A hire firm rents crop-spraying drones by the day to rice and vegetable growers. It needs a battery-powered multirotor sprayer that one person can bring on a small truck, set up by hand and fly from a farm track. Hirers land hard, knock the machine about and hose it down dirty, and fertiliser and pesticide mist reach everything. The depot must repair it between hires with ordinary tools.

The firm already owns batteries and chargers. Each aircraft takes two of its lithium packs in series. A pack is 77 × 193 × 66 mm, 22.2 V, 16 Ah and 1.95 kg, and must change without tools. The firm's supplier will build 1,000 aircraft a year.

| Need | Target or limit |
|---|---|
| Payload | 10 litres, 10 kg |
| Take-off mass, full | 25 kg at most (limit of the hirers' flight category) |
| Supply | 44.4 V nominal |
| Flight per charge | 12 minutes at a mean draw of 2.9 kW |
| Total thrust | At least twice the full weight |
| Time to empty the tank | 5 minutes at most |
| Treated width per pass | At least 3.5 m |
| Width ready to fly | 2.0 m at most, over everything |
| Packed for the truck | 1.3 × 0.8 × 0.65 m at most |
| Setting up | One person, no tools, 3 minutes |
| Replacing a broken rotor support at the depot | 60 minutes |
| Factory cost, without packs | Aim of US$2,500 |

**Design reasoning**

**Weight first**

The 25 kg limit rules everything. Water takes 10 kg and the packs 3.9 kg, so about 11 kg is left for the aircraft. I budget 14.5 kg empty with packs, 24.5 kg full. Hover at the limit is then 25 × 9.81 / 4 = 61 N per rotor if there are four. I size the structure for 140 N at each rotor, 2.3 times the full weight in total.

Four rotors or six? Within a motor circle of 650 mm radius, four propellers of 750 mm leave 169 mm between neighbouring discs. Six with the same gap shrink to about 480 mm. Their total disc area falls from 1.77 to 1.09 m², and the ideal lifting power rises by 27%. They also need two more motors, controllers and arms. Six could survive a lost motor and four can't, but energy and cost decide for four.

The ideal power in hover is 61 N × 7.6 m/s × 4 = 1.85 kW, so a mean draw of 2.9 kW leaves room for real propellers and motors. Twelve minutes at 2.9 kW uses 0.58 kWh of the packs' 0.71 kWh.

**Drives**

I estimate 2.3 N m per rotor at 2,800 rpm in hover. Torque follows thrust, so 140 N needs 2.3 × 140 / 61 = 5.3 N m. A bought 81 × 18 mm outrunner kit, rated 3.4 and 6 N m at peak, covers both without gears. At 100 rpm per volt, 140 N needs about 4,240 rpm and 42.4 V. That leaves only 2 V at nominal supply, so full thrust belongs to fresh packs.

The stator is bonded on a turned 6061 base with two 6901 bearings. The upper bearing's outer ring sits under a lip that takes the lift; a wave spring preloads the pair. The blades are moulded in glass-filled nylon and fold. Each pulls an estimated 2 kN at top speed, so a headed 8 mm steel pin carries it between hub and strap. The bearing pressure in the 8 mm thick root is 2,000 / (8 × 7.95) = 31 MPa.

**Arms that open without tools**

Packing means folding. A hinge pin alone would have to resist 140 N × 354 mm = 50 N m through bushes 29 mm apart, or 1.7 kN on each, and any wear would show at the rotor. So the pin only guides the arm. Two half-round fittings close into a cone, and a ribbed sleeve on an M39 × 3 thread draws over both. Over-centre clips would be quicker, but they need adjusting as they wear; the sleeve has 5 mm of spare travel.

The outer tube is 30 × 1 mm in 7075-T6. At its rivet holes 48 N m on 564 mm³ gives 85 MPa, even if the fitting carried nothing. The inner tube is 35 × 1 mm in the same alloy, with 73 N m on 883 mm³, or 83 MPa, at the outer saddle. A 1.5 mm wall would bring that down to 58 MPa but add 0.12 kg over the four arms. The weakest section is the root fitting's nylon half-shell between the tubes: 49.6 N m on 1,880 mm³ gives 26 MPa. Its creep and fatigue when warm and wet, and fatigue at the rivet holes, must be worked out before release. Carbon tube of the same sizes for outer arms, legs, skids and booms would save about 0.4 kg. I gave that up for the cost aim until the weight was tallied.

Each arm lies in two saddles 48 mm apart on a ribbed nylon chassis. Full thrust lifts the outer cap with 140 × 572 / 48 = 1.7 kN, or 0.83 kN on each of two M4 screws tightened to about 1.2 kN. Nylon creeps under that, so the preload that remains must be measured, and spring washers added if it nears 0.83 kN. A 2 mm aluminium ring plate ties the four arms together. Pods clamp the outer tubes and carry motor, controller and lamp.

**Tank, packs and booms**

The tank hangs between four splayed legs on M5 bolts, so it comes out without touching the arms. Packs on top of the body would be easy to reach but raise the machine. I put them in a trough on the tank instead. Their centre is 42 mm ahead of the aircraft's and the water's 45 mm behind, so they partly balance. Two bars 196 mm apart locate the 193 mm packs. With the straps open, the packs lift over the 12 mm front bar and slide out at the nose.

Nozzles under the motors would need no booms, but they'd sit only 460 mm off the centreline and their hoses would cross the arm folds. Leg-mounted booms put the end tips 1.79 m apart and fold separately. Each boom has a friction hinge at the root and a second hinge in the middle, above the tube, where weight presses the end faces shut. Four tips of 0.6 l/min at 3 bar ask 2.4 l/min of a bought 4 l/min diaphragm pump.

**Making it**

At 1,000 aircraft a year, moulds pay, and most fittings occur four times. Chassis, arm fittings and clamps are moulded in PA6-GF30 with draft; fits that matter are bored or threaded afterwards. The shells are ASA. The pods are die-cast A380, which also carries heat from the controllers. Their walls are 2 mm thick, as 2.5 mm would add about 0.1 kg over the four. The tank is rotation-moulded HDPE with 3 mm walls; slots in the battery and pump plates take up its scatter. Metal plates and brackets are laser-cut, tubes sawn and drilled, pins and motor parts turned, and seals and boots made in EPDM. Motor kits, speed controllers, bearings, pump, nozzles and cased electronics are bought; the power, pump and lamp boards are made to our own layout.

**Wires, hoses and assembly**

A 12 AWG power pair and a signal pair run inside each arm, with slack at the fold. Smooth guides keep them off tube ends and rivets, and a boot closes each end. Two 6 AWG leads go from the packs to the power board, clipped to the belly against the pull of the plugs. An 8 mm hose feeds the pump and 6 mm hoses feed the booms. Sealed plugs let pump and flow meter come off.

Chassis and lower shell go together first, then legs and skids, then the complete tank. The arms drop in from above and are capped; ring plate and electronics follow. Booms, canopy, propellers and packs come last. To change an arm, the depot lifts the canopy and then the ring plate with the electronics on it. That is the price of tying the arms together.

**Check against the brief**

- Payload: 10 litres by design; the tank's fill is to be tested. The 10 kg are missed until the weight below comes off.
- Take-off mass: missed on a tally of pieces and wire, and to be weighed. The tally gives about 15.3 kg empty, 0.8 kg over my budget, and 25.3 kg full, so the fill drops to about 9.7 kg. So 0.3 kg must come off, plus the weight of the fuses named below: carbon tube gives 0.4 kg, at a price still to be worked out, and leaves 0.1 kg for the fuses. Wet fertiliser eats aluminium that touches carbon, so the tubes must be insulated from pods, rivets and boom plates. The carbon arms' riveted ends need a load test first, and the legs and skids a drop test.
- Supply: met, two packs in series give 44.4 V.
- Flight: 12 minutes uses 82% of the nominal energy; to be tested. A full hover draws about 3.1 kW, so the mean depends on the tank emptying.
- Thrust: 2.3 times the full weight by design, to be tested. Twice the weight needs about 3,960 rpm, or 39.6 V before losses, so the end of a charge is the doubtful case. The packs' voltage at that load must be worked out; if it falls short, the motors need more rpm per volt.
- Emptying: 10 / 2.4 = 4.2 minutes if the pump holds 3 bar at the tips; to be tested.
- Treated width: to be tested for drift and evenness.
- Width ready to fly: met, 1.81 m over the end nozzles against 2.0 m.
- Packed: met, about 1.11 × 0.7 × 0.57 m with blades, arms and booms folded, against 1.3 × 0.8 × 0.65 m.
- Setting up: no tools needed; the time is to be tested. Each of the four sleeves takes seven turns.
- Arm replacement: hex keys and spanners do; the time is to be tested.
- Cost: not costed; every piece has still to be priced. Four drives and moulded fittings serve it; carbon tube works against it.

Weak spots remain. The inner spray tips hang only about 28 mm above flat ground, so stubble can reach them. The boom plates must move up the legs, and the folded size be checked again. The motors are open to the air and rely on coated windings; hosing down is to be tested. So are hard landings with a full tank, and what spray does to nylon, ASA and the polycarbonate lenses. Pulling a battery plug is the only isolation, because a main fuse that blew would drop the aircraft. But a lead crushed in a hard landing could short the packs and start a fire. The aircraft's half of each battery plug must get a fuse that carries the current of full thrust and opens only on a dead short, which would bring the aircraft down anyway; its rating has to be worked out from the packs' short-circuit current.

The model that follows doesn't have the fuses, the carbon tube or the higher boom plates yet, and I won't release it without all three.

design.py (build123d, millimetres) builds the pieces and their assembly, and ends with product, the parts list, where each made piece names the folder of its shop programs. Its other words: bodies: what moves as one, the first standing still; joins: how the copies of a body hold; joints: a tree, each at 0 in the pose drawn; stops: copies that meet at the end of a range; order: each copy with the way it comes from, and how far; show: about six seconds of the product at work; carries: the load of its use; yearly: how many are made in a year; spec: the ratings, loads, sizes and flows of such a product; drives: what moves each axis; tools: tool points with their payload; balances: it walks, flies, swims or balances; harnesses: wires and cables with their ends, holds and runs, cut to length; tolerances: datums, sizes and fits that matter, by piece. Part 1 of 4:

FILE: design.py
"""Four-rotor 10-litre crop-spraying drone with folding arms and leg-mounted booms. The nose points to -y."""
import functools
import itertools
import math

from build123d import *


# ---- Shop practice
DRAFT, DIE_DRAFT, DIE_CORE_DRAFT = 0.6, 1.5, 2.5  # mouldings, die castings outside and inside
LEAD_IN, DRILL_POINT = 0.5, 0.3
GATE_PAD = 0.2  # a flat on which a gate is cut off flush
SOCKET_PLAY = 0.1  # a tube in its socket
CLEARANCE = {3: 3.4, 4: 4.5, 5: 5.5}
PITCH = {3: 0.5, 4: 0.7, 5: 0.8}
PILOT = {2.2: 1.75, 2.9: 2.3}  # for thread-forming screws
INSERT_D, INSERT_L, INSERT_SEAT = 5, 8, 10  # M4 brass insert
SMALL_INSERT_D, SMALL_INSERT_L = 4, 3  # M3
CLINCH_HOLE, COUNTERSINK_M3, SEAT_M3, THREAD_RELIEF = 4.2, 6.8, 8, 2
RIVET_D, RIVET_HOLE = 3.2, 3.3  # blind rivet, ISO 15977
WASHER = {4: (4.3, 9, 0.8), 5: (5.3, 10, 1), 6: (6.4, 12, 1.6)}  # ISO 7089
LARGE_WASHER, SLOT_WASHER, SHIM_T = (4.3, 12, 1), (4.3, 12, 1.6), 0.5  # ISO 7093 M4; DIN 7349 M4; DIN 988
PORT_D, PORT_PITCH, PORT_L = 13.16, 1.337, 7  # G1/4

# ---- Layout
ARM_Z = 482  # the arms' plane; the body's pieces have their origin in it
ARM_ANGLES = (45, 135, 225, 315)
HINGE_R, MOTOR_R = 296, 650
PROP_ANGLES = (-17, -29, 47, -39)
PROP_HANDS = (1, -1, 1, -1)  # 1: anticlockwise from above
SKID_X, SKID_Z, LEG_Y, LEG_LEAN = 270, 16, 70, 21
BOOM_RISE = 8.5

INNER_D, INNER_WALL, INNER_FROM, INNER_L = 35, 1, 72, 212
OUTER_D, OUTER_WALL, OUTER_FROM, OUTER_L = 30, 1, 299, 343
LEG_D, LEG_WALL, LEG_FROM, LEG_L = 20, 1, 13, 425
SKID_L, PAD_D, PAD_WALL, PAD_L = 470, 32, 6.25, 145
BOOM_D, BOOM_WALL, BOOM_INNER_L, BOOM_OUTER_L = 16, 1, 299, 316
BOOT_BORE, BOOT_WALL, BOOT_BAND, BOOT_GRIP, BOOT_SQUEEZE = 9.5, 1.5, 6, (20, 28), 0.5  # a boot shuts each end of an arm and grips its wires

# ---- Shells. The plan has four kinds of facet, each (distance from the centre, half width): nose, arm, waist, tail
FACETS = ((168, 56), (154, 36), (123, 40), (165, 50))
SHELL_WALL, SHELL_BLEND = 2, 13
# Rows: height, then how far each kind of facet is drawn in
CANOPY_ROWS = ((0, 0, 0, 0, 0), (22, 2, 2, 2, 2), (28, 3, 7, 5, 5), (34, 9, 17, 11, 13), (39, 22, 26, 18, 26),
               (44, 38, 37, 27, 44), (49, 58, 53, 40, 68), (53, 84, 76, 58, 92), (55, 112, 108, 86, 120))
# The ridge along the crown, inside its rounded edges. Rows: y, half width, height
RIDGE_ROUND, RIDGE_ROWS = 8, ((-149, 18, 27), (-128, 21, 39), (-70, 26, 49), (40, 26, 49), (105, 21, 42), (138, 18, 27))
TRAY_ROWS = ((0, 0, 0, 0, 0), (-33, 3, 3, 3, 3), (-48, 16, 8, 8, 17))  # a skirt, a crease and a chamfer
TRAY_Z = TRAY_ROWS[-1][0]
ARM_OPENING, SEAL_D, SEAL_LIP, SEAL_GROOVE = 39, 43, 1.5, 3.8
TAB_Y, TAB_W, TAB_T, TAB_TOP, RIM_SCREW_Z = 24, 12, 2.5, 13, 7  # canopy screws
LIP_H, LIP_T, LIP_PLAY, LIP_FOOT = 6, 1.6, 0.2, -26  # stands behind the seam and turns spray back
MAST_CABLE_Y, MAST_CABLE_HOLE = 28, 5  # a grommet in the seam
HATCH, COVER, COVER_RIM, COVER_SCREW_R, LEAD_X = 84, 128, 2.8, 56, 12
HATCH_GASKET_W, COVER_GAP, WEEP_AT = 8, 1.3, (0, 34)  # the cover's bosses stop the squeeze at a third
GROMMET_HOLE, GROMMET_BORE, GROMMET_D = 12, 8, 16
PUMP_GROMMET, DRAINS, DRAIN_D = (46, -121), ((-46, -121), (-46, 121), (46, 121)), 3
CLIP_D, CLIP_T, CLIP_SCREW = 14, 1.2, (14, -72)  # takes the pull of the battery plugs
BELLY_HOLE = 4.8  # ISO 273 coarse for M4, as shell and chassis shrink unlike
TAIL_LAMP_Y = 130
AERIAL_X, AERIAL_STUD, AERIAL_D, AERIAL_KNEE, AERIAL_L, AERIAL_WELL = 92, (6, 7), 8, 14, 68, 18  # a dipole hangs between each pair of legs

# ---- Chassis
FLOOR_Z, FLOOR_T, RIB_T, SADDLE_T, TIE_TOP = TRAY_Z + SHELL_WALL, 2.5, 3, 4, -26
SADDLE_R, CLAMP_Y, CLAMP_GAP = (78, 126), 25, 0.3
CLAMP_NUT, CLAMP_TOWER, CLAMP_LEDGE, NUT_PRESS = (10, 3), 15, 5, 0.1  # each clamp screw draws a square nut against a ledge: 14 MPa at 1.2 kN
LOCATOR_R, LOCATOR_INSERT_L = 88, 6  # a short screw clocks each arm by its upper wall
BOSS_D, CAP_BOSS_D, SMALL_BOSS_D, LEG_BOSS_TOP = 10, 12, 7, -34
FLOOR_REACH, FLOOR_HALF, WELL_HATCH = 140, 30, 64
CAP_TOP, CAP_WALL = 21, 2.5
PLATE_T = 2  # the aluminium ring plate ties the arms together; the laminate deck carries only electronics
RING_REACH, RING_HALF, RING_NOSE, RING_WELL, PLATE_CORNER, DRIVER_HOLE = 133, 31, (44, -127), 65, 6, 6
DECK_HALF, DECK_SCREW_R, DECK_SLOT_X, DECK_SLOT = 92, 84, 52, (44, 12)
POWER_BOARD, POWER_BOARD_Z, POWER_SCREW, BOARD_T, BOARD_CORNER = 92, -37, 40, 1.6, 4
ARM_PLUG_R, THROTTLE_PLUG_R, LEAD_HOLE, LEAD_PAD = 36, 47, 5.6, 17
VOLTS, CLIMB_AMPS, PEAK_AMPS, PUMP_AMPS = 44.4, 90, 240, 3.8  # with a full tank: hover 70 A, a steady climb 90, full thrust 240 for seconds
PUMP_BOARD, PUMP_BOARD_AT, PUMP_BOARD_SCREW = (72, 36), (-4, -132, -43.5), (32, 14)
# The pump board sheds its 3.6 W through a pad in the shell's floor to a heat sink in the rotors' wash
THERMAL_PAD, SINK_H, SINK_BASE, SINK_RAIL, SINK_FINS, SINK_FIN_T = (40, 20, 5), 8, 2.5, 8, 9, 1.5
# Cased electronics: size, place
CONTROLLER, CONTROLLER_Y = (46, 72, 16), 0
POWER_MODULE, POWER_MODULE_Y = (48, 26, 13), -108
RADIO, RADIO_Y = (50, 30, 12), 60
FOAM_PAD, FOAM_T, SOCKET_Z = (42, 22), 2, 7
CONTROLLER_SOCKETS = {"motors": (-1, 0, 6), "power": (-1, -26, 4), "radio": (-1, 26, 4), "satellite": (1, 10, 6), "pump": (1, -26, 3), "lamp": (1, 28, 2)}  # side, y, pins
MAST_R, MAST_D, MAST_FROM, MAST_L, MAST_THREAD, PUCK_D, PUCK_H = 178, 6, 20, 52, 8, 48, 14
MAST_FOOT_L, MAST_BOSS_D, MAST_BOSS_TOP, MAST_SLIT, MAST_BOLT_R = 14, 11, 33, 1.2, 25

# ---- Arm hinge: x runs outward from the joint face
PIVOT_Y, PIVOT_D, FOLD = 27, 6, 130
ROOT_D, ROOT_L, COLLAR_L, COLLAR_WALL, COLLAR_Y, PASSAGE_D = 41, 60, 12, 3.5, (-25, 19.5), 28
EAR_Z, EAR_T, EAR_R = 20, 4, 8.5
LOCK_D, LOCK_PITCH, LOCK_TURNS, CONE_D, CRADLE_L, TIP_L = 39, 3, 7, (41.4, 39.4), 34, 59  # M39 x 3 draws a cone over both halves
TAKE_UP = 5  # the sleeve can go so much further, 0.6 on the cone's diameter
DRAG_RING, DRAG_GROOVE, DRAG_Z = (29.5, 2), (33.5, 2.5), 51.5  # an O-ring in its nose drags on the tube, so that it can't shake loose
BARREL_D, BARREL_H, WEB_T, STOP_NOSE = 14, 37.4, 4, 10.5
BUSH_D, BUSH_L, BUSH_PROUD, LINING_T = 8, 10, 1, 1.5  # each bush centres a friction washer; the two hold a folded arm with 5 N m
PIN_HEAD_D, PIN_HEAD_T, PIN_GRIP, PIN_THREAD = 13, 4, 49.5, 9.5
PIN_KEY, KEY_PLAY, PIN_KEY_DEPTH, PIN_KEY_DRILL = 4, 0.05, 2.5, 3  # hexagon socket
HINGE_DISC = (6.2, 12.5, 0.7, 0.08)  # DIN 2093: bore, outside, thickness, and the cone that is left of 0.3 when fitted
SLEEVE_FROM, SLEEVE_L, SLEEVE_D, SLEEVE_NOSE_D, SLEEVE_RIBS = 18, 56, 46, 35, 24
ROOT_RIVET_X, TIP_RIVET_X, TIP_RIVET_ANGLE = (-47, -32), 10.5, 65
GUIDE_BORE, GUIDE_WALL, GUIDE_L, GUIDE_SPIGOT, GUIDE_MOUTH = 16.4, 1.2, 51, 4.5, 4.4  # keeps the wires off tube ends and rivets

# ---- Pod: the origin is where the arm's axis meets the motor's
POD_D, POD_TOP, POD_BOTTOM, POD_WALL, POD_GAP, POD_BEVEL = 88, 22, -19, 2, 0.15, (2, 5)
POD_SCREWS = ((-28, -22), (-28, 22), (-13, -22), (-13, 22), (36, 0))
POD_BOSS_D, POD_WELL_D, POD_SEAT_Z, POD_TAP, POD_KEEL, PEG_X, PEG_D, POD_DRAIN_Y = 10, 9, -4, 12, 5, -28, 4, 35
POD_CHANNEL = 8.5  # the lower saddles leave a way beside the keel for water and the lamp's wires; the pod's screws are tightened to 1 N m
ESC, ESC_X, ESC_SCREW_Y = (26, 54, 16), 15, 18
LAMP_X, LENS, LENS_WALL, LENS_CORNER, LAMP_SCREW_Y, LAMP_SEAT = -28, (23, 36, 9), 1.5, 8, 12.5, 3
LAMP_BOARD, LAMP_BOARD_T, LAMP_WIRES, LAMP_HOLE, LAMP_PILOT = (19, 32), 1, (6, 7), 6, 8

# ---- Motor, inside
MOTOR_PCD, BASE_D, BASE_T, TOWER_D, TOWER_H, TOWER_LIP = 44, 56, 6, 30, 24, 1
BEARING, BEARING_SPLIT = (12, 24, 6), 15.8  # 6901
# The screw clamps the inner rings on a spacer. The upper outer ring is bonded under the lip with retaining compound for 150 C; the lower slides, and a spring preloads the pair
SEAT_PLAY, SHAFT_PLAY, LOWER_BEARING_Z, SHAFT_Z = 0.02, 0.01, 0.5, 1
PRELOAD_SPRING, SHAFT_WASHER = (20, 23.8, 2.2), (5.3, 15, 2)
PHASE_AT, PHASE_HOLE = (15, 15), 10
STATOR_D, STATOR_H, SLOTS, POLES = 81, 18, 36, 42
BELL_Z, BELL_H, BELL_WALL, MAGNET_T = 24, 24, 1.5, 1.5
BELL_TOP, BELL_ROOF, BELL_SPIGOT, BELL_BOSS_D, BELL_NOSE_D = 53, 3, 1.5, 34, 15
VENTS, VENT_R, VENT = 8, 30, (17, 11)
SHAFT_HEAD_D, SHAFT_HEAD_T, SHAFT_TAP, SHAFT_PRESS = 16, 2, 11, 0.03

# ---- Propeller, 750 across: 61 N at 2800 rpm in hover, twice that at 4000
HUB_T, HUB_D, HUB_END_D, HUB_PCD, BLADE_PIVOT, STRAP_T, STRAP_W = 6, 38, 22, 25, 30, 3, 22
BLADE_ROOT_T, BLADE_ROOT_W, BLADE_WASHER_D, BLADE_WASHER_T, BLADE_LAND, CONING = 8, 26, 18, 1, 0.8, 2.8  # the root's eye carries the blade's whole pull
BLADE_WEB, BLADE_BOSS_D, BLADE_FOLD = 4.4, 16, (-129, 137)  # a blade folds until it meets the hub
# A headed pin, pressed up through the hub, takes the blade's pull of up to 2 kN; the bolt only closes the stack on the pin's end
BLADE_PIN_D, BLADE_PIN_HEAD, BLADE_PIN_PRESS, BLADE_PIN_PLAY, BLADE_PIN_TAP, BLADE_BOLT_L = 8, (10, 2), 0.03, 0.05, 7.5, 6
BLADE_PIN_POSITION = 0.05  # zone for the pins' holes in hub and strap, so that any strap goes on any hub
BLADE_DISC, BLADE_DISCS = (8.2, 16, 0.4, 0.2), 3  # DIN 2093, with a free cone of 0.5; in series they give 105 to 160 N over 0.4 either way
# Rows: distance from the pin, leading edge, trailing edge, thickness, camber, pitch angle
BLADE_ROWS = ((8, 11, -12, 5.5, 0, 0), (16, 11, -13, 5.5, 0, 1), (32, 14, -17, 4.6, 0.8, 10), (55, 21, -33, 4.2, 2.5, 17), (82, 24, -41, 4.2, 3.6, 17), (130, 23, -36, 4, 3.5, 13.5),
              (190, 19, -28, 3.6, 2.8, 10.5), (250, 14, -21, 2.8, 2.1, 9), (305, 8, -16, 2.2, 1.4, 7.5), (330, 3, -14, 1.8, 0.9, 7), (345, -4, -13, 1.5, 0.4, 7))

# ---- Landing gear
FITTING_D, FITTING_SEATS, SOCKET_L, FLANGE_T, FLANGE_EAR, SOCKET_BOLT = 26, 25, 52, 5, 6.5, 38
LEG_SCREWS = ((-4, -21), (-4, 21), (-24, 0))  # from the leg's axis, outward and along the skid
TEE_L, TEE_H, TEE_BOLT = 36, 46, 32
TANK_CLAMP_H, TANK_LUG_T, TANK_LUG_W, PINCH_SLIT, PINCH_EAR, PINCH_BOLT = 24, 4, 15, 1.6, 21, (16, 15)
NUT_TRAP = 8.05  # between the cheeks, where the M5 nut sits

# ---- Tank: the flats inside its rounded edges. Rows: height, half width, front, back, front corner, back corner
TANK_WALL, TANK_ROUND = 3, 12
TANK_HULL = ((215, 58, -128, 222, 28, 34), (264, 144, -158, 248, 94, 102), (280, 142, -157.5, 247.5, 92, 100), (335, 112, -151, 242, 63, 86))
TANK_SUMP = ((180, 19, 59, 99, 6, 4), (245, 72, -30, 206, 36, 40))  # its back
TANK_TROUGH = ((306, 87, 114), (318, 99, 126), (345, 103, 128))  # height, half width, back
# Hollows in the flanks, above and below the bolts, inside their rounded corners. Rows: height, distance from the middle, half length
HOLLOW_ROUND = 6
TANK_POCKET = ((286, 126, 15), (345, 122, 20))
TANK_SCOOP = ((196, 64, 112), (246, 124, 82))
KEEL_Z, LEDGE_Z, TROUGH_Z, TANK_TOP = 203, (252, 280), 318, 347
TANK_BOLT_X, TANK_BOLT_HOLE = 135, 8.4
FILLER_Y, FILLER_D, FILLER_BORE, FILLER_H, FILLER_PITCH = 184, 100, 84, 20, 4
OUTLET_Y, OUTLET_D, OUTLET_BORE, OUTLET_H, OUTLET_PITCH = 79, 33, 14, 14, 2
NECK_FLANGE, NECK_SPIGOT = 2.5, 6
SPONGE_T, SPONGE_SQUEEZE = 3, 1  # the lid's gasket is closed-cell EPDM sponge, which a hand can seat
GASKET_T, GASKET_SQUEEZE, CAP_T, LID_H, OUTLET_CAP_H, LID_GRIPS, STRAINER_RIM = 2, 0.3, 3, 21, 15, 12, 88
NOSE_MARKS, NOSE_MARK_D = ((30, 226), (34, 254), (34, 268), (34, 302)), 4  # dimples for accessories
FLUTE_AT, FLUTE_D, FLUTE_Z = (70, -164), 12, (240, 312)  # a flute through the waist band on each side of the nose
BATTERY, BATTERY_Y = (77, 193, 66), -42
BAY_PLATE, BAY_PLATE_Y, BAY_PLATE_T, BAY_SPACER = (168, 264), -24, 1.5, 3
BAY_SCREW_X, BAY_SCREW_Y = 40, (-147, 63, 98)
TANK_PLAY, TANK_SLOT = 5.5, 10  # holes and slots for M4 that take the 1% by which a moulded tank strays
BAY_STOP, BAY_STOP_SEAT, BAY_STOP_WELL = (104, 14, 12), 7, 10  # a bar at each end of the packs, with the screw heads sunk in it
BAY_NOSE, BAY_TONGUE, BAY_TONGUE_Y = 32, (14, 24), -171
BAY_SLOT, BAY_SLOTS, BAY_SLOT_X, BAY_SLOT_PITCH = (62, 8), 7, 38, 21
BATTERY_PAD_Y = (-123, 39)
BELT_Y, BELT_W, BELT_T = (-85, 10), 20, 1.5
PUMP_PLATE, PUMP_PLATE_Y, PUMP_PLATE_T = (84, 130), -68, 5
PUMP_PLATE_SCREWS = ((-28, -120), (28, -120), (-28, -13), (28, -13))
PUMP_FEET = ((-34, -92), (34, -92), (-34, -50), (34, -50))
PUMP_Z, PUMP_FRONT, PUMP_MOTOR, PUMP_HEAD = 167, -112, (50, 74, 54), (54, 40, 56)
MOUNT_D, MOUNT_WAIST, MOUNT_BORE, MOUNT_H = 13, 9, 6, 9  # a sleeve limits the squeeze of each rubber mount
METER_D, METER_L, PUMP_INLET, PUMP_INLET_BACK, HOSE_D, BOOM_HOSE_D = 28, 24, 36, 13, 8, 6
BLEED_AT, BLEED_DROP, BLEED_HOSE_D = (-18, 82), 42, 4
HOSE_BORE = {8: 5, 6: 4, 4: 2.5}
ELBOW, HOSE_TEE = (15.5, 23.5), (11, 20)  # height of the mouths, their reach

# ---- Booms
BRACKET_UP, BRACKET, BRACKET_T, BRACKET_WINDOW, BRACKET_WINDOW_Y = 85, (196, 38), 4, (28, 22), 30
SADDLE_L, SADDLE_SCREW_Y, CLAMP_WALL = 30, 19, 3
CLEVIS_T, CLEVIS_GAP, CLEVIS_REACH, CLEVIS_DROP, CLEVIS_PIVOT, CLEVIS_SCREW_Z = 2, 24, 43, 22.5, (24.5, 3), 12
EYE_D, EYE_TAIL, EYE_L, EYE_BOSS_D, STOP_D, ROOT_FOLD = 22, 17, 43, 13, 8, 90  # one stop ends the swing both ways
MID_X, KNUCKLE_D, KNUCKLE_SEATS, KNUCKLE_L, KNUCKLE_PIVOT_Z, KNUCKLE_R, KNUCKLE_BOLT, MID_FOLD = 296, 21, 20, 41, 11.5, 7.5, 30, 177
KNUCKLE_T, KNUCKLE_TAIL, KNUCKLE_FLOOR, KNUCKLE_PLAY, KNUCKLE_CORE, KNUCKLE_CORE_Z = 5.25, 14, 11, 0.4, (14, 8), -2  # two lugs of each half interleave
KNUCKLE_EYES, KNUCKLE_EYE_Z, KNUCKLE_EYE_R = (15, 34), -13, 3.5  # eyes for hose ties
MID_PIN, MID_PIN_HEAD, MID_PIN_THREAD = (6, 20), (10, 4.5), 9.5  # shoulder screw, ISO 7379
MID_DISC = (5.2, 10, 0.5, 0.06)  # DIN 2093, with a free cone of 0.25
NOZZLE_X, NOZZLE_CLAMP_L, NOZZLE_BOLT_Z, TANG_T = (41, 612), 18, 15.5, 3
NOZZLE_INLET_Z, NOZZLE_REACH, NOZZLE_VALVE_Z, NOZZLE_CAP_Z = -13, (20, 44), -38, -52


def sin(angle):
    return math.sin(math.radians(angle))


def cos(angle):
    return math.cos(math.radians(angle))


def tan(angle):
    return math.tan(math.radians(angle))


def swung(x, y, angle):
    return (x * cos(angle) - y * sin(angle), x * sin(angle) + y * cos(angle))


# ---- Sizes that follow
BOTH = (-1, 1)
BELLY_Z = ARM_Z + TRAY_Z
LEG_TOP = (BELLY_Z - SKID_Z) / cos(LEG_LEAN)
LEG_TOP_X = SKID_X - LEG_TOP * sin(LEG_LEAN)
SOCKET_STOP = LEG_FROM + LEG_L - LEG_TOP
TANK_CLAMP_UP = (LEDGE_Z[1] - SKID_Z) / cos(LEG_LEAN)
TANK_LUG = SKID_X - TANK_CLAMP_UP * sin(LEG_LEAN) - TANK_BOLT_X
LEVEL = Plane.XY.rotated((0, LEG_LEAN, 0))  # the horizontal, seen from a leg
CLAMP_POINTS = [(r, s * CLAMP_Y) for r in SADDLE_R for s in BOTH]
CAP_POINTS, RING_POINTS = ([swung(r, s * CLAMP_Y, a) for a in ARM_ANGLES for s in BOTH] for r in SADDLE_R)  # the inner screws hold the caps alone
LOCATOR_POINTS = [swung(LOCATOR_R, 0, a) for a in ARM_ANGLES]
LOCATOR_TOP = INNER_D / 2 + LOCATOR_INSERT_L
CLAMP_NUT_Z = -CLAMP_GAP - CLAMP_LEDGE
AERIAL_POINTS = [(s * AERIAL_X, 0) for s in BOTH]
BAY_SCREWS = [(s * BAY_SCREW_X, y) for y in BAY_SCREW_Y for s in BOTH]
LEG_POINTS = [(sx * (LEG_TOP_X + x), sy * LEG_Y + y) for sx in (1, -1) for sy in BOTH for x, y in LEG_SCREWS]
POWER_POINTS = [(sx * POWER_SCREW, sy * POWER_SCREW) for sx in BOTH for sy in BOTH]
PUMP_BOARD_POINTS = [(sx * PUMP_BOARD_SCREW[0], sy * PUMP_BOARD_SCREW[1]) for sx in BOTH for sy in BOTH]
PUMP_BOARD_POSTS = [(PUMP_BOARD_AT[0] + x, PUMP_BOARD_AT[1] + y) for x, y in PUMP_BOARD_POINTS]
COVER_POINTS = [swung(COVER_SCREW_R, 0, 90 * k) for k in range(4)]
DECK_POINTS = [swung(DECK_SCREW_R, 0, 90 * k) for k in range(4)]
MOTOR_POINTS = [swung(MOTOR_PCD / 2, 0, 90 * k) for k in range(4)]
HUB_POINTS = [swung(HUB_PCD / 2, 0, 45 + 90 * k) for k in range(4)]
BLADE_POINTS = [(BLADE_PIVOT, 0), (-BLADE_PIVOT, 0)]
LAMP_POINTS = [(0, s * LAMP_SCREW_Y) for s in BOTH]
TANK_POINTS = [(sx * TANK_BOLT_X, sy * LEG_Y) for sx in (1, -1) for sy in BOTH]
SKIRT_SLOPE = CANOPY_ROWS[1][3] / CANOPY_ROWS[1][0]
WAIST_X = FACETS[2][0]
DECK_Z = CAP_TOP + 2 * PLATE_T
UPPER_BEARING_Z = TOWER_H - TOWER_LIP - BEARING[2]
SPACER_Z = LOWER_BEARING_Z + BEARING[2]
SHAFT_L = BELL_TOP - POD_TOP - SHAFT_Z
BELL_RIM = BELL_TOP - BELL_Z - BELL_H
BELL_NOSE_H = BELL_TOP - POD_TOP - TOWER_H + TOWER_LIP
BLADE_Z = BELL_TOP + HUB_T + BLADE_WASHER_T + BLADE_ROOT_T / 2
STRAP_Z = BLADE_Z + BLADE_ROOT_T / 2 + BLADE_WASHER_T
BLADE_DISC_H = BLADE_DISC[2] + BLADE_DISC[3]
BLADE_PIN_L = STRAP_Z + STRAP_T + BLADE_DISCS * BLADE_DISC_H - BELL_TOP
STOP_OFFSET = swung((EYE_D + STOP_D) / 2, -(EYE_D + STOP_D) / 2, BOOM_RISE - LEG_LEAN)
CLEVIS_STOP = (CLEVIS_PIVOT[0] + STOP_OFFSET[0], CLEVIS_PIVOT[1] + STOP_OFFSET[1])
TIP_THREAD = (CRADLE_L + LOCK_PITCH / 2, TIP_L)
SLEEVE_THREAD = (TIP_THREAD[0] + TAKE_UP - SLEEVE_FROM, TIP_L + 1 - SLEEVE_FROM)
BOOM_INNER_FROM = CLAMP_WALL - EYE_TAIL
SUMP_Z = TANK_SUMP[0][0] - TANK_ROUND
BAY_Z = TROUGH_Z + BAY_SPACER + BAY_PLATE_T
BATTERY_X = (BATTERY[0] + 1) / 2
POD_LAMP = Pos(LAMP_X, 0, POD_BOTTOM) * Rot(180, 0, 0)
TAIL_LAMP = Pos(0, TAIL_LAMP_Y, TRAY_Z) * Rot(0, 0, -90) * Rot(180, 0, 0)
UP, DOWN = (0, 0, 1), (0, 0, -1)
ON_FLOOR = (Align.CENTER, Align.CENTER, Align.MIN)
CUT, KEEP = Mode.SUBTRACT, Mode.INTERSECT


# ---- Outlines and features
def facing(at, way):
    return Plane(origin=at, z_dir=way)


def outline(points, corner=0):
    clockwise = sum(x0 * y1 - x1 * y0 for (x0, y0), (x1, y1) in zip(points, [*points[1:], points[0]])) < 0
    with BuildSketch() as sketch:
        with BuildLine():
            Polyline(*(points[::-1] if clockwise else points), close=True)
        make_face()
        if corner:
            fillet(sketch.vertices(), corner)
    return sketch.sketch


def oblong(x0, x1, y0, y1, corner=0):
    return outline([(x0, y0), (x1, y0), (x1, y1), (x0, y1)], corner)


def belted(circles):
    """The outline of a belt round circles (x, y, r), given anticlockwise."""
    corners = []
    for (x0, y0, r0), (x1, y1, r1) in zip(circles, [*circles[1:], circles[0]]):
        out = math.degrees(math.atan2(y1 - y0, x1 - x0) - math.acos((r0 - r1) / math.hypot(x1 - x0, y1 - y0)))
        corners += [(x0 + r0 * cos(out), y0 + r0 * sin(out)), (x1 + r1 * cos(out), y1 + r1 * sin(out))]
    with BuildSketch() as sketch:
        with BuildLine():
            for k in range(0, len(corners), 2):
                straight = Line(corners[k], corners[k + 1])
                TangentArc(corners[k + 1], corners[(k + 2) % len(corners)], tangent=straight % 1)
        make_face()
    return sketch.sketch


def prism(sketch, start, end, draft=DRAFT, on=Plane.XY, mode=Mode.ADD):
    """A sketch extruded from start to end along the plane's normal, narrowing by the draft."""
    face = sketch.face() if sketch.face().normal_at().Z > 0 else -sketch.face()
    way = (0, 0, abs(end - start))
    solid = Solid.extrude_taper(face, way, draft) if draft else Solid.extrude(face, way)
    return add(on.offset(start) * (solid if end > start else solid.mirror(Plane.XY)), mode=mode)


def both_ways(sketch, half, on=Plane.XY, mode=Mode.ADD):
    """A sketch extruded to each side of a parting plane, with draft."""
    halves = [prism(sketch, 0, s * half, on=on, mode=Mode.PRIVATE).solid() for s in BOTH]
    return add(halves[0].fuse(halves[1]), mode=mode)


def turned(profile, on=Plane.XY, mode=Mode.ADD, arc=360):
    """A profile of (diameter, height) revolved about the plane's normal."""
    face = Face(Wire.make_polygon([(d / 2, 0, z) for d, z in profile]))
    return add(on * Solid.revolve(face, arc, Axis.Z), mode=mode)


def posts(points, d, start, end, draft=0, on=Plane.XY, mode=Mode.ADD):
    """Round bosses, d across at start."""
    profile = [(0, start), (d, start), (d - 2 * abs(end - start) * tan(draft), end), (0, end)]
    one = turned(profile, mode=Mode.PRIVATE).solid()
    return add([on.location * Pos(x, y) * one for x, y in points], mode=mode)


def holes(points, d, start, end, draft=0, on=Plane.XY):
    return posts(points, d, start, end, draft, on, CUT)


def socket(d, mouth, floor, on=Plane.XY, draft=0):
    """A bore with a lead-in at its mouth, d across at its floor."""
    inward, wide = math.copysign(LEAD_IN, floor - mouth), d + 2 * abs(floor - mouth) * tan(draft)
    return turned([(0, mouth), (wide + 2 * LEAD_IN, mouth), (wide, mouth + inward), (d, floor), (0, floor)], on, CUT)


def sized_socket(d, mouth, floor, drilled, on=Plane.XY, point=False):
    """A bore that is cored with draft and then drilled to size."""
    if not drilled:
        return socket(d - 2 * abs(floor - mouth) * tan(DRAFT), mouth, floor, on, DRAFT)
    socket(d, mouth, floor, on)
    if point:
        turned([(0, floor), (d, floor), (0, floor + math.copysign(DRILL_POINT * d, floor - mouth))], on, CUT)


def tapped(d, depth, on=Plane.XY):
    """A blind tapped hole along the plane's normal, drilled three pitches deeper."""
    core, deep = d - PITCH[d], depth + 3 * PITCH[d]
    turned([(0, 0), (d, 0), (d, depth), (core, depth), (core, deep), (0, deep + DRILL_POINT * core)], on, CUT)


def square(side, corner=0):
    return oblong(-side / 2, side / 2, -side / 2, side / 2, corner)


def convex(corners):
    return ConvexPolyhedron(corners, mode=Mode.PRIVATE).solid().clean()


CENTRE = [(0, 0)]


def eased(rows, places):
    """Rows at the given places, on curves that pass through the given rows and never overshoot them."""
    rates = [[(v - u) / (b[0] - a[0]) for u, v in zip(a, b)] for a, b in zip(rows, rows[1:])]
    slopes = [rates[0], *([2 * p * q / (p + q) if p * q > 0 else 0 for p, q in zip(a, b)] for a, b in zip(rates, rates[1:])), rates[-1]]
    out = []
    for x in places:
        k = min(sum(row[0] <= x for row in rows), len(rows) - 1) - 1
        h = rows[k + 1][0] - rows[k][0]
        t = (x - rows[k][0]) / h
        out.append([(1 + 2 * t) * (1 - t) ** 2 * a + t * (1 - t) ** 2 * h * p + t * t * (3 - 2 * t) * b + t * t * (t - 1) * h * q
                    for a, b, p, q in zip(rows[k], rows[k + 1], slopes[k], slopes[k + 1])])
    return out


# ---- Centre body
def shell_plan(z, *insets):
    (nose, nose_w), (arm, arm_w), (waist, waist_w), (tail, tail_w) = [(r - i, w * (r - i) / r) for (r, w), i in zip(FACETS, insets)]
    right = [(nose_w, -nose), swung(arm, -arm_w, -45), swung(arm, arm_w, -45), (waist, -waist_w),
             (waist, waist_w), swung(arm, -arm_w, 45), swung(arm, arm_w, 45), (tail_w, tail)]
    corners = [Vector(x, y, z) for x, y in right + [(-x, y) for x, y in reversed(right)]]
    blend = SHELL_BLEND * (arm / FACETS[1][0]) ** 2
    ends = [(b + (a - b).normalized() * blend, b, b + (c - b).normalized() * blend) for a, b, c in zip(corners[-1:] + corners, corners, corners[1:] + corners)]
    return Wire([edge for here, ahead in zip(ends, ends[1:] + ends) for edge in (Edge.make_bezier(*here), Edge.make_line(here[2], ahead[0]))])


@functools.cache
def shell_body(rows, wall=0):
    """The outer body of a shell, a straight skirt and a flowing crown; with a wall, the room inside it."""
    way, crown, count = math.copysign(1, rows[-1][0]), rows[1:], 2 * len(rows)
    runs = [0, *itertools.accumulate(math.dist(a[::2], b[::2]) ** 0.5 for a, b in zip(crown, crown[1:]))]
    levels = [row[1:] for row in eased([(run, *row) for run, row in zip(runs, crown)], [runs[-1] * k / count for k in range(count + 1)])]
    plans = []
    for k, ((z, *insets), below, above) in enumerate(zip(levels, [rows[0], *levels], [*levels[1:], levels[-1]])):
        leans = [math.atan2(b - a, abs(above[0] - below[0])) for a, b in zip(below[1:], above[1:])]
        drop = 1 if k == count else math.sin(max(leans))
        plans.append(shell_plan(z - way * wall * drop, *(i + wall * (1 - drop * math.sin(lean)) / math.cos(lean) for i, lean in zip(insets, leans))))
    skirt, dome = Solid.make_loft([shell_plan(0, *[wall] * len(FACETS)), plans[0]], ruled=True), Solid.make_loft(plans)
    upward = Axis((0, 0, 0), (0, 0, way))
    return Solid(Shell([*skirt.faces().sort_by(upward)[:-1], *dome.faces().sort_by(upward)[1:]]))


def rim_screw_planes():
    return [facing((sx * (WAIST_X - RIM_SCREW_Z * SKIRT_SLOPE), sy * TAB_Y, RIM_SCREW_Z), (sx, 0, SKIRT_SLOPE)) for sx in BOTH for sy in BOTH]


def arm_plane(angle):
    return Plane.YZ.rotated((0, 0, angle))


def seam_openings():
    for angle in ARM_ANGLES:
        holes(CENTRE, ARM_OPENING, RING_REACH, HINGE_R, on=arm_plane(angle))
    holes([(MAST_CABLE_Y, 0)], MAST_CABLE_HOLE, RING_REACH, HINGE_R, on=arm_plane(ARM_ANGLES[0]))


def seam_lip():
    """Grows out of the lower shell's wall, and stops short of each seal."""
    def band(*rows):
        return Solid.make_loft([shell_plan(z, *[inset] * len(FACETS)) for z, inset in rows], ruled=True)

    face, half = SHELL_WALL + LIP_PLAY, SEAL_D / 2 + 0.5
    with BuildPart() as lip:
        add([band((LIP_FOOT, SHELL_WALL + 0.5), (0, SHELL_WALL - 0.5)), band((0, face), (LIP_H, face + LIP_H * SKIRT_SLOPE))])
        add(band(*((z, face + LIP_T - z * tan(DRAFT)) for z in (LIP_FOOT - 1, LIP_H + 1))), mode=CUT)
        for angle in ARM_ANGLES:
            far = MAST_CABLE_Y + MAST_CABLE_HOLE if angle == ARM_ANGLES[0] else half
            prism(Rot(0, 0, angle) * oblong(RING_REACH, HINGE_R, -half, far), LIP_H, LIP_FOOT, mode=CUT)
    return lip.part


def crown_ridge(wall=0):
    with BuildPart() as ridge:
        add(convex([(s * half, y, z) for y, half, z in RIDGE_ROWS for s in BOTH]))
        offset(amount=RIDGE_ROUND - wall)
    return ridge.part


def make_canopy(drilled=True):
    with BuildPart() as canopy:
        for wall, mode in ((0, Mode.ADD), (SHELL_WALL, CUT)):
            add(shell_body(CANOPY_ROWS, wall), mode=mode)
            add(crown_ridge(wall), mode=mode)
        prism(oblong(-8, 8, FACETS[3][0] - 1, FACETS[3][0] + GATE_PAD), 0, SHELL_WALL)
        seam_openings()
        for plane in rim_screw_planes() * drilled:
            holes(CENTRE, CLEARANCE[3], 1, -2 * SHELL_WALL, on=plane)
    return canopy.part


def make_lower_shell(drilled=True):
    lamp = Plane(TAIL_LAMP)
    with BuildPart() as shell:
        add(shell_body(TRAY_ROWS))
        add(shell_body(TRAY_ROWS, SHELL_WALL), mode=CUT)
        add(seam_lip())
        prism(oblong(-8, 8, FACETS[3][0] - 1, FACETS[3][0] + GATE_PAD), 0, -SHELL_WALL)
        seam_openings()
        inside = WAIST_X - SHELL_WALL
        back = inside - TAB_TOP * SKIRT_SLOPE - TAB_T
        for sx in BOTH:  # tabs that locate the canopy and take its screws, each on a rib that grows from the wall
            for sy in BOTH:
                for rows in (((FLOOR_Z + 6, back - 0.7, back - 0.4), (TRAY_ROWS[1][0], back - 0.6, inside - 2.5), (0, back - 0.2, inside + 0.5)),
                             ((0, back - 0.2, inside), (TAB_TOP, back, back + TAB_T))):
                    loft([Pos(0, sy * TAB_Y, z) * oblong(sx * a, sx * b, -TAB_W / 2 + z * tan(1), TAB_W / 2 - z * tan(1)) for z, a, b in rows], ruled=True)
        posts(PUMP_BOARD_POSTS, SMALL_BOSS_D, FLOOR_Z - 0.5, PUMP_BOARD_AT[2], 1)
        holes(PUMP_BOARD_POSTS, CLEARANCE[3], TRAY_Z, PUMP_BOARD_AT[2])
        long, wide = (size / 2 + 1.5 for size in THERMAL_PAD[:2])
        prism(Pos(PUMP_BOARD_AT[:2]) * oblong(-long, long, -wide, wide, 2), TRAY_Z, FLOOR_Z, 0, mode=CUT)
        holes(AERIAL_POINTS, AERIAL_STUD[0] + 0.4, TRAY_Z, FLOOR_Z)
        posts(LAMP_POINTS, 5.5, -1, -8, 1, lamp)
        holes(LAMP_POINTS, PILOT[2.2], 0, -8, on=lamp)
        holes([LAMP_WIRES], LAMP_HOLE, 0, -SHELL_WALL, on=lamp)
        prism(square(HATCH, 8), TRAY_Z, FLOOR_Z, 0, mode=CUT)
        holes([*LEG_POINTS, CLIP_SCREW], BELLY_HOLE, TRAY_Z, FLOOR_Z + 1)
        holes(DRAINS, DRAIN_D, TRAY_Z, FLOOR_Z)
        holes(COVER_POINTS, CLEARANCE[3], TRAY_Z, FLOOR_Z)
        holes([PUMP_GROMMET], GROMMET_HOLE, TRAY_Z, FLOOR_Z)
        for plane in rim_screw_planes() * drilled:
            holes(CENTRE, SMALL_INSERT_D, 0, -8, on=plane)
    return shell.part


def make_bottom_cover():
    with BuildPart() as cover:
        prism(square(COVER, 30), 0, -SHELL_WALL, 1)
        edge = HATCH / 2 - 0.3  # a rim locates it in the hatch
        prism(oblong(-edge, edge, -edge, edge, 8), 0, COVER_RIM, 5)
        edge -= SHELL_WALL
        prism(oblong(-edge, edge, -edge, edge, 6), COVER_RIM, 0, 5, mode=CUT)
        posts(COVER_POINTS, SMALL_BOSS_D + 1, 0, COVER_GAP, 5)
        holes(COVER_POINTS, CLEARANCE[3], COVER_GAP, -SHELL_WALL)
        holes([(s * LEAD_X, 0) for s in BOTH], GROMMET_HOLE, 0, -SHELL_WALL)
        holes([WEEP_AT], DRAIN_D, 0, -SHELL_WALL)  # drains the power board's well
    return cover.part


def make_hatch_gasket():
    with BuildPart() as gasket:
        with BuildSketch():
            add(square(HATCH + 2 * HATCH_GASKET_W, 2 * HATCH_GASKET_W))
            add(square(HATCH, HATCH_GASKET_W), mode=CUT)
        extrude(amount=FOAM_T)
    return gasket.part


def heat_sink_points():
    """The extrusion's section: a rail for the screws at each edge, and fins between."""
    half = PUMP_BOARD[0] / 2
    pitch = (2 * (half - SINK_RAIL) + SINK_FIN_T) / (SINK_FINS + 1)
    gaps = [(x, x + pitch - SINK_FIN_T) for x in (SINK_RAIL - half + k * pitch for k in range(SINK_FINS + 1))]
    return [(-half, 0), (-half, -SINK_H), *(p for a, b in gaps for p in ((a, -SINK_H), (a, -SINK_BASE), (b, -SINK_BASE), (b, -SINK_H))), (half, -SINK_H), (half, 0)]


def make_heat_sink():
    with BuildPart() as sink:
        with BuildSketch(Plane.XZ):
            add(outline(heat_sink_points()))
        extrude(amount=PUMP_BOARD[1] / 2, both=True)
        holes(PUMP_BOARD_POINTS, 3, 0, -SINK_H)
    return sink.part


def cross_points(reach, half, shoulder):
    """Corners of a plate with a lobe under each arm."""
    return [swung(x, y, a) for a in ARM_ANGLES for x, y in ((shoulder, -half), (reach, reach - shoulder - half), (reach, half - reach + shoulder), (shoulder, half))]


def make_chassis():
    inner, outer = SADDLE_R
    with BuildPart() as quarter:  # what holds one arm, along x
        for r in SADDLE_R:
            prism(oblong(r - SADDLE_T / 2, r + SADDLE_T / 2, -CLAMP_Y, CLAMP_Y), FLOOR_Z, -CLAMP_GAP)
        for s in BOTH:
            prism(oblong(inner, outer, s * CLAMP_Y - RIB_T / 2, s * CLAMP_Y + RIB_T / 2), FLOOR_Z, -CLAMP_GAP)
        for r, top in ((inner, -CLAMP_GAP), (outer, TIE_TOP)):  # the well's wall and an outer tie to the next arm
            x, y = swung(r, CLAMP_Y, -45)
            prism(Rot(0, 0, 45) * oblong(x - RIB_T / 2, x + RIB_T / 2, y, -y), FLOOR_Z, top)
        for point in CLAMP_POINTS:
            prism(Pos(point) * square(CLAMP_TOWER, 3), FLOOR_Z, -CLAMP_GAP)
        for r in SADDLE_R:
            holes(CENTRE, INNER_D, r - SADDLE_T, r + SADDLE_T, on=Plane.YZ)
    with BuildPart() as pocket:  # a nut is pushed up each tower into its seat under the ledge
        side, high = CLAMP_NUT
        prism(square(side - NUT_PRESS), CLAMP_NUT_Z, CLAMP_NUT_Z - high, 0)
        prism(square(side + 1), FLOOR_Z, CLAMP_NUT_Z - high)
        posts(CENTRE, CLEARANCE[4], CLAMP_NUT_Z, 0)
    with BuildPart() as chassis:
        prism(outline(cross_points(FLOOR_REACH, FLOOR_HALF, outer + 3), 4), FLOOR_Z, FLOOR_Z + FLOOR_T, 2)
        prism(oblong(-8, 8, WELL_HATCH, swung(outer + CLAMP_TOWER / 2, CLAMP_Y + CLAMP_TOWER / 2, 45)[1]), FLOOR_Z, FLOOR_Z + FLOOR_T)  # a tab takes the gate
        with PolarLocations(0, 4, ARM_ANGLES[0]):
            add(quarter.part)
        posts([*LEG_POINTS, CLIP_SCREW], BOSS_D, FLOOR_Z, LEG_BOSS_TOP, DRAFT)
        posts(POWER_POINTS + COVER_POINTS, SMALL_BOSS_D, FLOOR_Z, POWER_BOARD_Z, DRAFT)
        add([Rot(0, 0, angle) * Pos(point) * pocket.part for angle in ARM_ANGLES for point in CLAMP_POINTS], mode=CUT)
        holes(AERIAL_POINTS, AERIAL_WELL, FLOOR_Z, FLOOR_Z + FLOOR_T)
        holes([*LEG_POINTS, CLIP_SCREW], INSERT_D, FLOOR_Z, FLOOR_Z + INSERT_SEAT)
        holes(POWER_POINTS + COVER_POINTS, PILOT[2.9], FLOOR_Z, POWER_BOARD_Z)
        prism(square(WELL_HATCH, 8), FLOOR_Z, FLOOR_Z + FLOOR_T, 0, mode=CUT)
    return chassis.part


def make_arm_cap():
    (inner, outer), reach = SADDLE_R, CLAMP_Y + CAP_BOSS_D / 2 + GATE_PAD
    with BuildPart() as cap:
        posts(CENTRE, INNER_D + 2 * CAP_WALL, inner, outer, on=Plane.YZ)
        split(bisect_by=Plane.XY.offset(CLAMP_GAP))
        for r in SADDLE_R:
            prism(oblong(r - SADDLE_T / 2, r + SADDLE_T / 2, -reach, reach), CLAMP_GAP, CAP_TOP)
        posts(CLAMP_POINTS, CAP_BOSS_D, CLAMP_GAP, CAP_TOP, DRAFT)
        posts([(LOCATOR_R, 0)], BOSS_D, INNER_D / 2, LOCATOR_TOP, DRAFT)  # it also pilots the ring plate
        holes(CENTRE, INNER_D, INNER_FROM, HINGE_R, on=Plane.YZ)
        holes(CLAMP_POINTS, CLEARANCE[4] + 0.4, 0, CAP_TOP, DRAFT)
        holes([(LOCATOR_R, 0)], INSERT_D, 0, LOCATOR_TOP)
    return cap.part


def octagon(side, corner):
    """Corners of an outline whose straight sides and cut corners lie so far from the centre."""
    half = corner * math.sqrt(2) - side
    return [swung(side, s * half, 90 * k) for k in range(4) for s in BOTH]


def ring_plate_points():
    points = [swung(RING_REACH, s * RING_HALF, a) for a in ARM_ANGLES for s in BOTH]
    return points[:6] + [(s * RING_NOSE[0], RING_NOSE[1]) for s in BOTH] + points[6:]


def make_ring_plate():
    with BuildPart() as plate:
        with BuildSketch():
            add(outline(ring_plate_points(), PLATE_CORNER))
            add(outline(octagon(RING_WELL, RING_WELL), PLATE_CORNER), mode=CUT)
        extrude(amount=PLATE_T)
        holes(RING_POINTS, CLEARANCE[4], 0, PLATE_T)
        holes(CAP_POINTS, LARGE_WASHER[1] + 1, 0, PLATE_T)
        holes(LOCATOR_POINTS, BOSS_D + 0.5, 0, PLATE_T)
        holes(DECK_POINTS, CLINCH_HOLE, 0, PLATE_T)
        holes(PUMP_BOARD_POSTS[1::2], DRIVER_HOLE, 0, PLATE_T)  # a driver reaches the pump board's screws
    return plate.part


def deck_points():
    return octagon(DECK_HALF, SADDLE_R[0] - PLATE_CORNER)


def make_deck():
    with BuildPart() as deck:
        with BuildSketch():
            add(outline(deck_points(), PLATE_CORNER))
            with Locations([(s * DECK_SLOT_X, 0) for s in BOTH]):
                SlotOverall(*DECK_SLOT, rotation=90, mode=CUT)
        extrude(amount=PLATE_T)
        holes(DECK_POINTS, CLEARANCE[3], 0, PLATE_T)
    return deck.part


def make_arm_seal():
    with BuildPart() as seal:
        turned([(INNER_D, SEAL_LIP + 1), (INNER_D + 2, SEAL_LIP + 1), (SEAL_D, SEAL_LIP - 0.5), (SEAL_D, 0), (ARM_OPENING + 0.5, 0), (ARM_OPENING + 0.5, -SEAL_GROOVE),
                (SEAL_D - 1, -SEAL_GROOVE), (SEAL_D - 1, -SEAL_GROOVE - SEAL_LIP), (INNER_D, -SEAL_GROOVE - SEAL_LIP)])
    return seal.part


def make_foam_pad():
    with BuildPart() as pad:
        with BuildSketch():
            RectangleRounded(*FOAM_PAD, 3)
        extrude(amount=FOAM_T)
    return pad.part


def make_mast_foot(drilled=True):
    """A slit ring that pinches the arm, along z, with a socket for the mast."""
    upward = facing((0, 0, 0), (0, 1, 0))
    with BuildPart() as foot:
        for s in BOTH:
            posts(CENTRE, INNER_D + 2 * CAP_WALL, 0, s * MAST_FOOT_L / 2, 1)
            both_ways(oblong(-MAST_BOLT_R - 5, 1 - INNER_D / 2, s * MAST_SLIT / 2, s * (MAST_SLIT / 2 + CLAMP_WALL)), MAST_FOOT_L / 2)
        posts(CENTRE, MAST_BOSS_D, INNER_D / 2 - 1, MAST_BOSS_TOP, on=upward)
        socket(MAST_D + SOCKET_PLAY, MAST_BOSS_TOP, MAST_FROM, upward, DRAFT)
        for s in BOTH:
            holes(CENTRE, INNER_D, 0, s * MAST_FOOT_L / 2, -DRAFT)
            prism(oblong(-INNER_D, 0, -MAST_SLIT / 2, MAST_SLIT / 2), 0, s * MAST_FOOT_L / 2, -1, mode=CUT)
        if drilled:
            holes([(-MAST_BOLT_R, 0)], CLEARANCE[3], -INNER_D, INNER_D, on=Plane.XZ)
    return foot.part


def make_mast():
    with BuildPart() as mast:
        turned([(0, 0), (MAST_D, 0), (MAST_D, MAST_L), *stud_profile(4, MAST_L, MAST_THREAD)])
    return mast.part


def stud_profile(d, shoulder, length):
    """A threaded end with its relief and chamfer."""
    neck, relief, tip = d - 1.5 * PITCH[d], shoulder + THREAD_RELIEF, shoulder + length
    return [(neck, shoulder), (neck, relief), (d, relief), (d, tip - LEAD_IN), (d - 2 * LEAD_IN, tip), (0, tip)]


def board(size, thickness, corner, points, hole):
    with BuildPart() as laminate:
        with BuildSketch():
            RectangleRounded(*size, corner)
            with Locations(points):
                Circle(hole / 2, mode=CUT)
        extrude(amount=thickness)
    return laminate.part


def make_power_board():
    with BuildPart() as laminate:
        add(board((POWER_BOARD, POWER_BOARD), BOARD_T, BOARD_CORNER, POWER_POINTS, 3.2))
        holes([(s * LEAD_X, 0) for s in BOTH], LEAD_HOLE, 0, BOARD_T)
    return laminate.part


def make_pump_board():
    return board(PUMP_BOARD, BOARD_T, BOARD_CORNER, PUMP_BOARD_POINTS, 3.2)


def make_lamp_board():
    return board(LAMP_BOARD, LAMP_BOARD_T, LENS_CORNER - 2, LAMP_POINTS, 2.4)

# ---- Tubes, along z. Cross holes: distance from the start, angle round the tube, diameter, through both walls
TUBES = {
    "inner arm": (INNER_D, INNER_WALL, INNER_L, [(LOCATOR_R - INNER_FROM, 90, 4.2, False),
                                                 *((HINGE_R + x - INNER_FROM, angle, RIVET_HOLE, False) for x in ROOT_RIVET_X for angle in (0, 180))]),
    "outer arm": (OUTER_D, OUTER_WALL, OUTER_L, [(MOTOR_R + PEG_X - OUTER_FROM, -90, PEG_D + 0.2, False),
                                                 *((HINGE_R + TIP_RIVET_X - OUTER_FROM, s * TIP_RIVET_ANGLE, RIVET_HOLE, False) for s in BOTH)]),
    "leg": (LEG_D, LEG_WALL, LEG_L, [(TEE_BOLT - LEG_FROM, 0, 3.2, True), (LEG_TOP - SOCKET_BOLT - LEG_FROM, 90, 3.2, True)]),
    "skid": (LEG_D, LEG_WALL, SKID_L, [(SKID_L / 2 + s * LEG_Y, 0, 3.2, True) for s in BOTH]),
    "inner boom": (BOOM_D, BOOM_WALL, BOOM_INNER_L, [(-BOOM_INNER_FROM, 0, 5.2, True), (MID_X - KNUCKLE_BOLT - BOOM_INNER_FROM, 0, 3.2, True)]),
    "outer boom": (BOOM_D, BOOM_WALL, BOOM_OUTER_L, [(KNUCKLE_BOLT - KNUCKLE_FLOOR, 0, 3.2, True)]),
}


def tube(d, wall, length, cross_holes):
    with BuildPart() as piece:
        with BuildSketch():
            Circle(d / 2)
            Circle(d / 2 - wall, mode=CUT)
        extrude(amount=length)
        for z, angle, hole, through in cross_holes:
            holes(CENTRE, hole, d, -d * through, on=facing((0, 0, z), (cos(angle), sin(angle), 0)))
    return piece.part


def make_inner_arm_tube():
    return tube(*TUBES["inner arm"])


def make_outer_arm_tube():
    return tube(*TUBES["outer arm"])


def make_leg():
    return tube(*TUBES["leg"])


def make_skid():
    return tube(*TUBES["skid"])


def make_inner_boom_tube():
    return tube(*TUBES["inner boom"])


def make_outer_boom_tube():
    return tube(*TUBES["outer boom"])


def make_foot_pad():
    return tube(PAD_D, PAD_WALL, PAD_L, [])


def boot(d, wall):
    """A rubber funnel that is pushed into a tube's end, along z, up to its flange."""
    band, sleeve, (neck, tip) = d - 2 * wall + BOOT_SQUEEZE, BOOT_BORE + 2 * BOOT_WALL, BOOT_GRIP
    mouth = band - 2 * BOOT_WALL
    with BuildPart() as piece:
        turned([(mouth, -BOOT_WALL), (d, -BOOT_WALL), (d, 0), (band, 0), (band, BOOT_BAND), (sleeve, neck), (sleeve, tip),
                (BOOT_BORE, tip), (BOOT_BORE, neck - LEAD_IN), (mouth, BOOT_BAND - LEAD_IN)])
    return piece.part


def make_body_boot():
    return boot(INNER_D, INNER_WALL)


def make_pod_boot():
    return boot(OUTER_D, OUTER_WALL)


# ---- Arm hinge
def lock_cone(start):
    return [(0, start), (LOCK_D, start), (LOCK_D, SLEEVE_FROM - 2), (CONE_D[0], SLEEVE_FROM), (CONE_D[1], CRADLE_L)]


def make_hinge_root(drilled=True):
    top, side = EAR_Z + EAR_T, Plane.XZ  # this plane's normal is -y
    with BuildPart() as ears:
        for s in BOTH:
            prism(oblong(-ROOT_L, CRADLE_L, s * EAR_Z, s * top), 0, -PIVOT_Y - EAR_R - 1, on=side)
        with BuildSketch():
            add(outline([(-COLLAR_L, 0), (0, 0), (0, PIVOT_Y), (-COLLAR_L + 0.3, PIVOT_Y - 2)]))
            add(belted([(0, PIVOT_Y, EAR_R), (-COLLAR_L + 3.3, PIVOT_Y - 2, 3)]))
        extrude(amount=top, both=True, mode=KEEP)
    with BuildPart() as root:
        turned([*lock_cone(-1), (0, CRADLE_L)], Plane.YZ)  # cradle
        split(bisect_by=side)
        prism(oblong(-ROOT_L, CRADLE_L, -top, top), 0, LOCK_D, on=side, mode=KEEP)
        turned([(0, -ROOT_L), (ROOT_D - 2, -ROOT_L), (ROOT_D, 1 - ROOT_L), (ROOT_D, 1 - COLLAR_L), (PASSAGE_D + 6, 1 - COLLAR_L), (PASSAGE_D + 6, -1), (0, -1)], Plane.YZ)
        for y in COLLAR_Y:  # the collar: a frame round the passage, open to both sides
            for x in (-COLLAR_L, -COLLAR_WALL):
                prism(oblong(x, x + COLLAR_WALL, -top, top), 0, -y, on=side)
        for s in BOTH:
            prism(oblong(-COLLAR_L, 0, s * EAR_Z, s * top), 0, -COLLAR_Y[0], on=side)
        add(ears.part)
        sized_socket(INNER_D + SOCKET_PLAY, -ROOT_L, -COLLAR_L, drilled, Plane.YZ)
        holes(CENTRE, PASSAGE_D, 0, -COLLAR_L, -1, Plane.YZ)
        holes(CENTRE, OUTER_D + SOCKET_PLAY, 0, CRADLE_L, on=Plane.YZ)
        if drilled:
            holes([(0, PIVOT_Y)], PIVOT_D, -top, top)
            holes([(x, 0) for x in ROOT_RIVET_X], RIVET_HOLE, -ROOT_D / 2, ROOT_D / 2, on=side)
    return root.part


def tip_rivet_planes():
    return [facing((TIP_RIVET_X, 0, 0), (0, cos(TIP_RIVET_ANGLE), s * sin(TIP_RIVET_ANGLE))).offset(LOCK_D / 2) for s in BOTH]


def make_hinge_tip(drilled=True):
    reach, toe = PIVOT_Y - COLLAR_Y[1], SLEEVE_FROM - TAKE_UP - 1
    with BuildPart() as tip:
        turned([*lock_cone(0), (LOCK_D, CRADLE_L + 0.3), (LOCK_D, TIP_L), (0, TIP_L)], Plane.YZ)
        full = CRADLE_L + 0.3  # up to here it is a half shell that faces the cradle
        both_ways(outline([(0, 0), (full, 0), (full, -LOCK_D), (TIP_L + 1, -LOCK_D), (TIP_L + 1, LOCK_D), (0, LOCK_D)]), LOCK_D / 2 + 1, mode=KEEP)
        both_ways(oblong(0.2, 0.2 + WEB_T, 4, PIVOT_Y), BARREL_H / 2 - 1)
        for s in BOTH:
            posts([(0, PIVOT_Y)], BARREL_D, 0, s * BARREL_H / 2, DRAFT)
        both_ways(outline([(2, OUTER_D / 2 + 1), (toe, OUTER_D / 2 + 1), (toe, LOCK_D / 2 + 0.5), (2, PIVOT_Y + 5)]), WEB_T / 2)  # gusset
        nose = [swung(x, y, -FOLD) for x, y in ((-3, -reach), (-STOP_NOSE, -reach), (-STOP_NOSE, 3 - reach), (-3, -1))]  # lies on the collar when folded
        both_ways(Pos(0, PIVOT_Y) * outline(nose), BARREL_H / 2 - 5)
        sized_socket(OUTER_D + SOCKET_PLAY, TIP_L, -1, drilled, Plane.YZ)
        for s in BOTH:
            sized_socket(BUSH_D, s * BARREL_H / 2, 0, drilled, Plane((0, PIVOT_Y, 0)))
        for plane in tip_rivet_planes() * drilled:
            holes(CENTRE, RIVET_HOLE, 1, -6, on=plane)
    return tip.part


def make_lock_sleeve(bore=(LOCK_D, LOCK_D), grooved=True):
    cone, seat = SLEEVE_THREAD[0], SLEEVE_THREAD[1] + 2 * LOCK_PITCH  # with the thread's relief
    with BuildPart() as sleeve:
        turned([(CONE_D[0], 0), (SLEEVE_D + 0.5, 0), (SLEEVE_D - 0.5, seat), (SLEEVE_NOSE_D + 3, seat + 5), (SLEEVE_NOSE_D, SLEEVE_L),
                (OUTER_D + 0.4, SLEEVE_L), (OUTER_D + 0.8, seat), (bore[1], seat), (bore[0], cone + LEAD_IN), (LOCK_D, cone), (CONE_D[1], CRADLE_L - SLEEVE_FROM)])
        posts([swung(SLEEVE_D / 2 - 0.3, 0, 360 * k / SLEEVE_RIBS) for k in range(SLEEVE_RIBS)], 2.8, 0, seat - 4, DRAFT)  # grip ribs
        if grooved:
            holes(CENTRE, DRAG_GROOVE[0], DRAG_Z - DRAG_GROOVE[1] / 2, DRAG_Z + DRAG_GROOVE[1] / 2)
    return sleeve.part


def hinge_pin_profile():
    shank = PIVOT_D - 0.04
    return [(0, -PIN_HEAD_T), (PIN_HEAD_D - PIN_HEAD_T, -PIN_HEAD_T), (PIN_HEAD_D, -PIN_HEAD_T / 2), (PIN_HEAD_D, 0), (shank, 0), (shank, PIN_GRIP), *stud_profile(5, PIN_GRIP, PIN_THREAD)]


def make_hinge_pin():
    with BuildPart() as pin:
        turned(hinge_pin_profile())
        crown = Plane.XY.offset(-PIN_HEAD_T)
        turned([(0, 0), (PIN_KEY, 0), (PIN_KEY, PIN_KEY_DRILL), (0, PIN_KEY_DRILL + DRILL_POINT * PIN_KEY)], crown, CUT)
        with BuildSketch(crown):
            RegularPolygon((PIN_KEY + KEY_PLAY) / 2, 6, major_radius=False)
        extrude(amount=PIN_KEY_DEPTH, mode=CUT)
    return pin.part


def make_wire_guide():
    """A bell-mouthed liner along z. One lies in the root's passage and one in the outer tube, flange to flange."""
    flange, spigot, stem, taper = OUTER_D - 0.4, PASSAGE_D - SOCKET_PLAY, GUIDE_BORE + 2 * GUIDE_WALL, 2 * GUIDE_L * tan(DRAFT)
    skirt = spigot - 2 * GUIDE_WALL
    with BuildPart() as guide:
        turned([(GUIDE_BORE, -GUIDE_WALL), (flange, -GUIDE_WALL), (flange, 0), (spigot, 0), (spigot - 0.1, GUIDE_SPIGOT), (skirt + 0.1, GUIDE_SPIGOT), (skirt, 0),
                (stem, 0), (stem - taper, GUIDE_L), (GUIDE_BORE - taper, GUIDE_L)])
        for d, radius in ((stem, GUIDE_MOUTH - GUIDE_WALL), (GUIDE_BORE, GUIDE_MOUTH), (GUIDE_BORE - taper, GUIDE_WALL / 2)):
            fillet(guide.edges().filter_by(GeomType.CIRCLE).filter_by(lambda edge: abs(2 * edge.radius - d) < 0.01), radius)
    return guide.part


# ---- Pod and motor
def drum(d, rim, end, draft, corner, bevel):
    """A drafted drum whose closed end has a rounded edge, or a bevel (wide, high) with two."""
    wide, high = bevel
    knee = end - math.copysign(high, end)
    narrow = d - 2 * abs(knee - rim) * tan(draft)
    with BuildPart() as piece:
        turned([(0, rim), (d, rim), *[(narrow, knee)] * bool(high), (narrow - 2 * wide, end), (0, end)])
        fillet(piece.edges().filter_by(GeomType.CIRCLE).filter_by(lambda edge: abs(edge.arc_center.Z - rim) > 1), corner)
    return piece.part
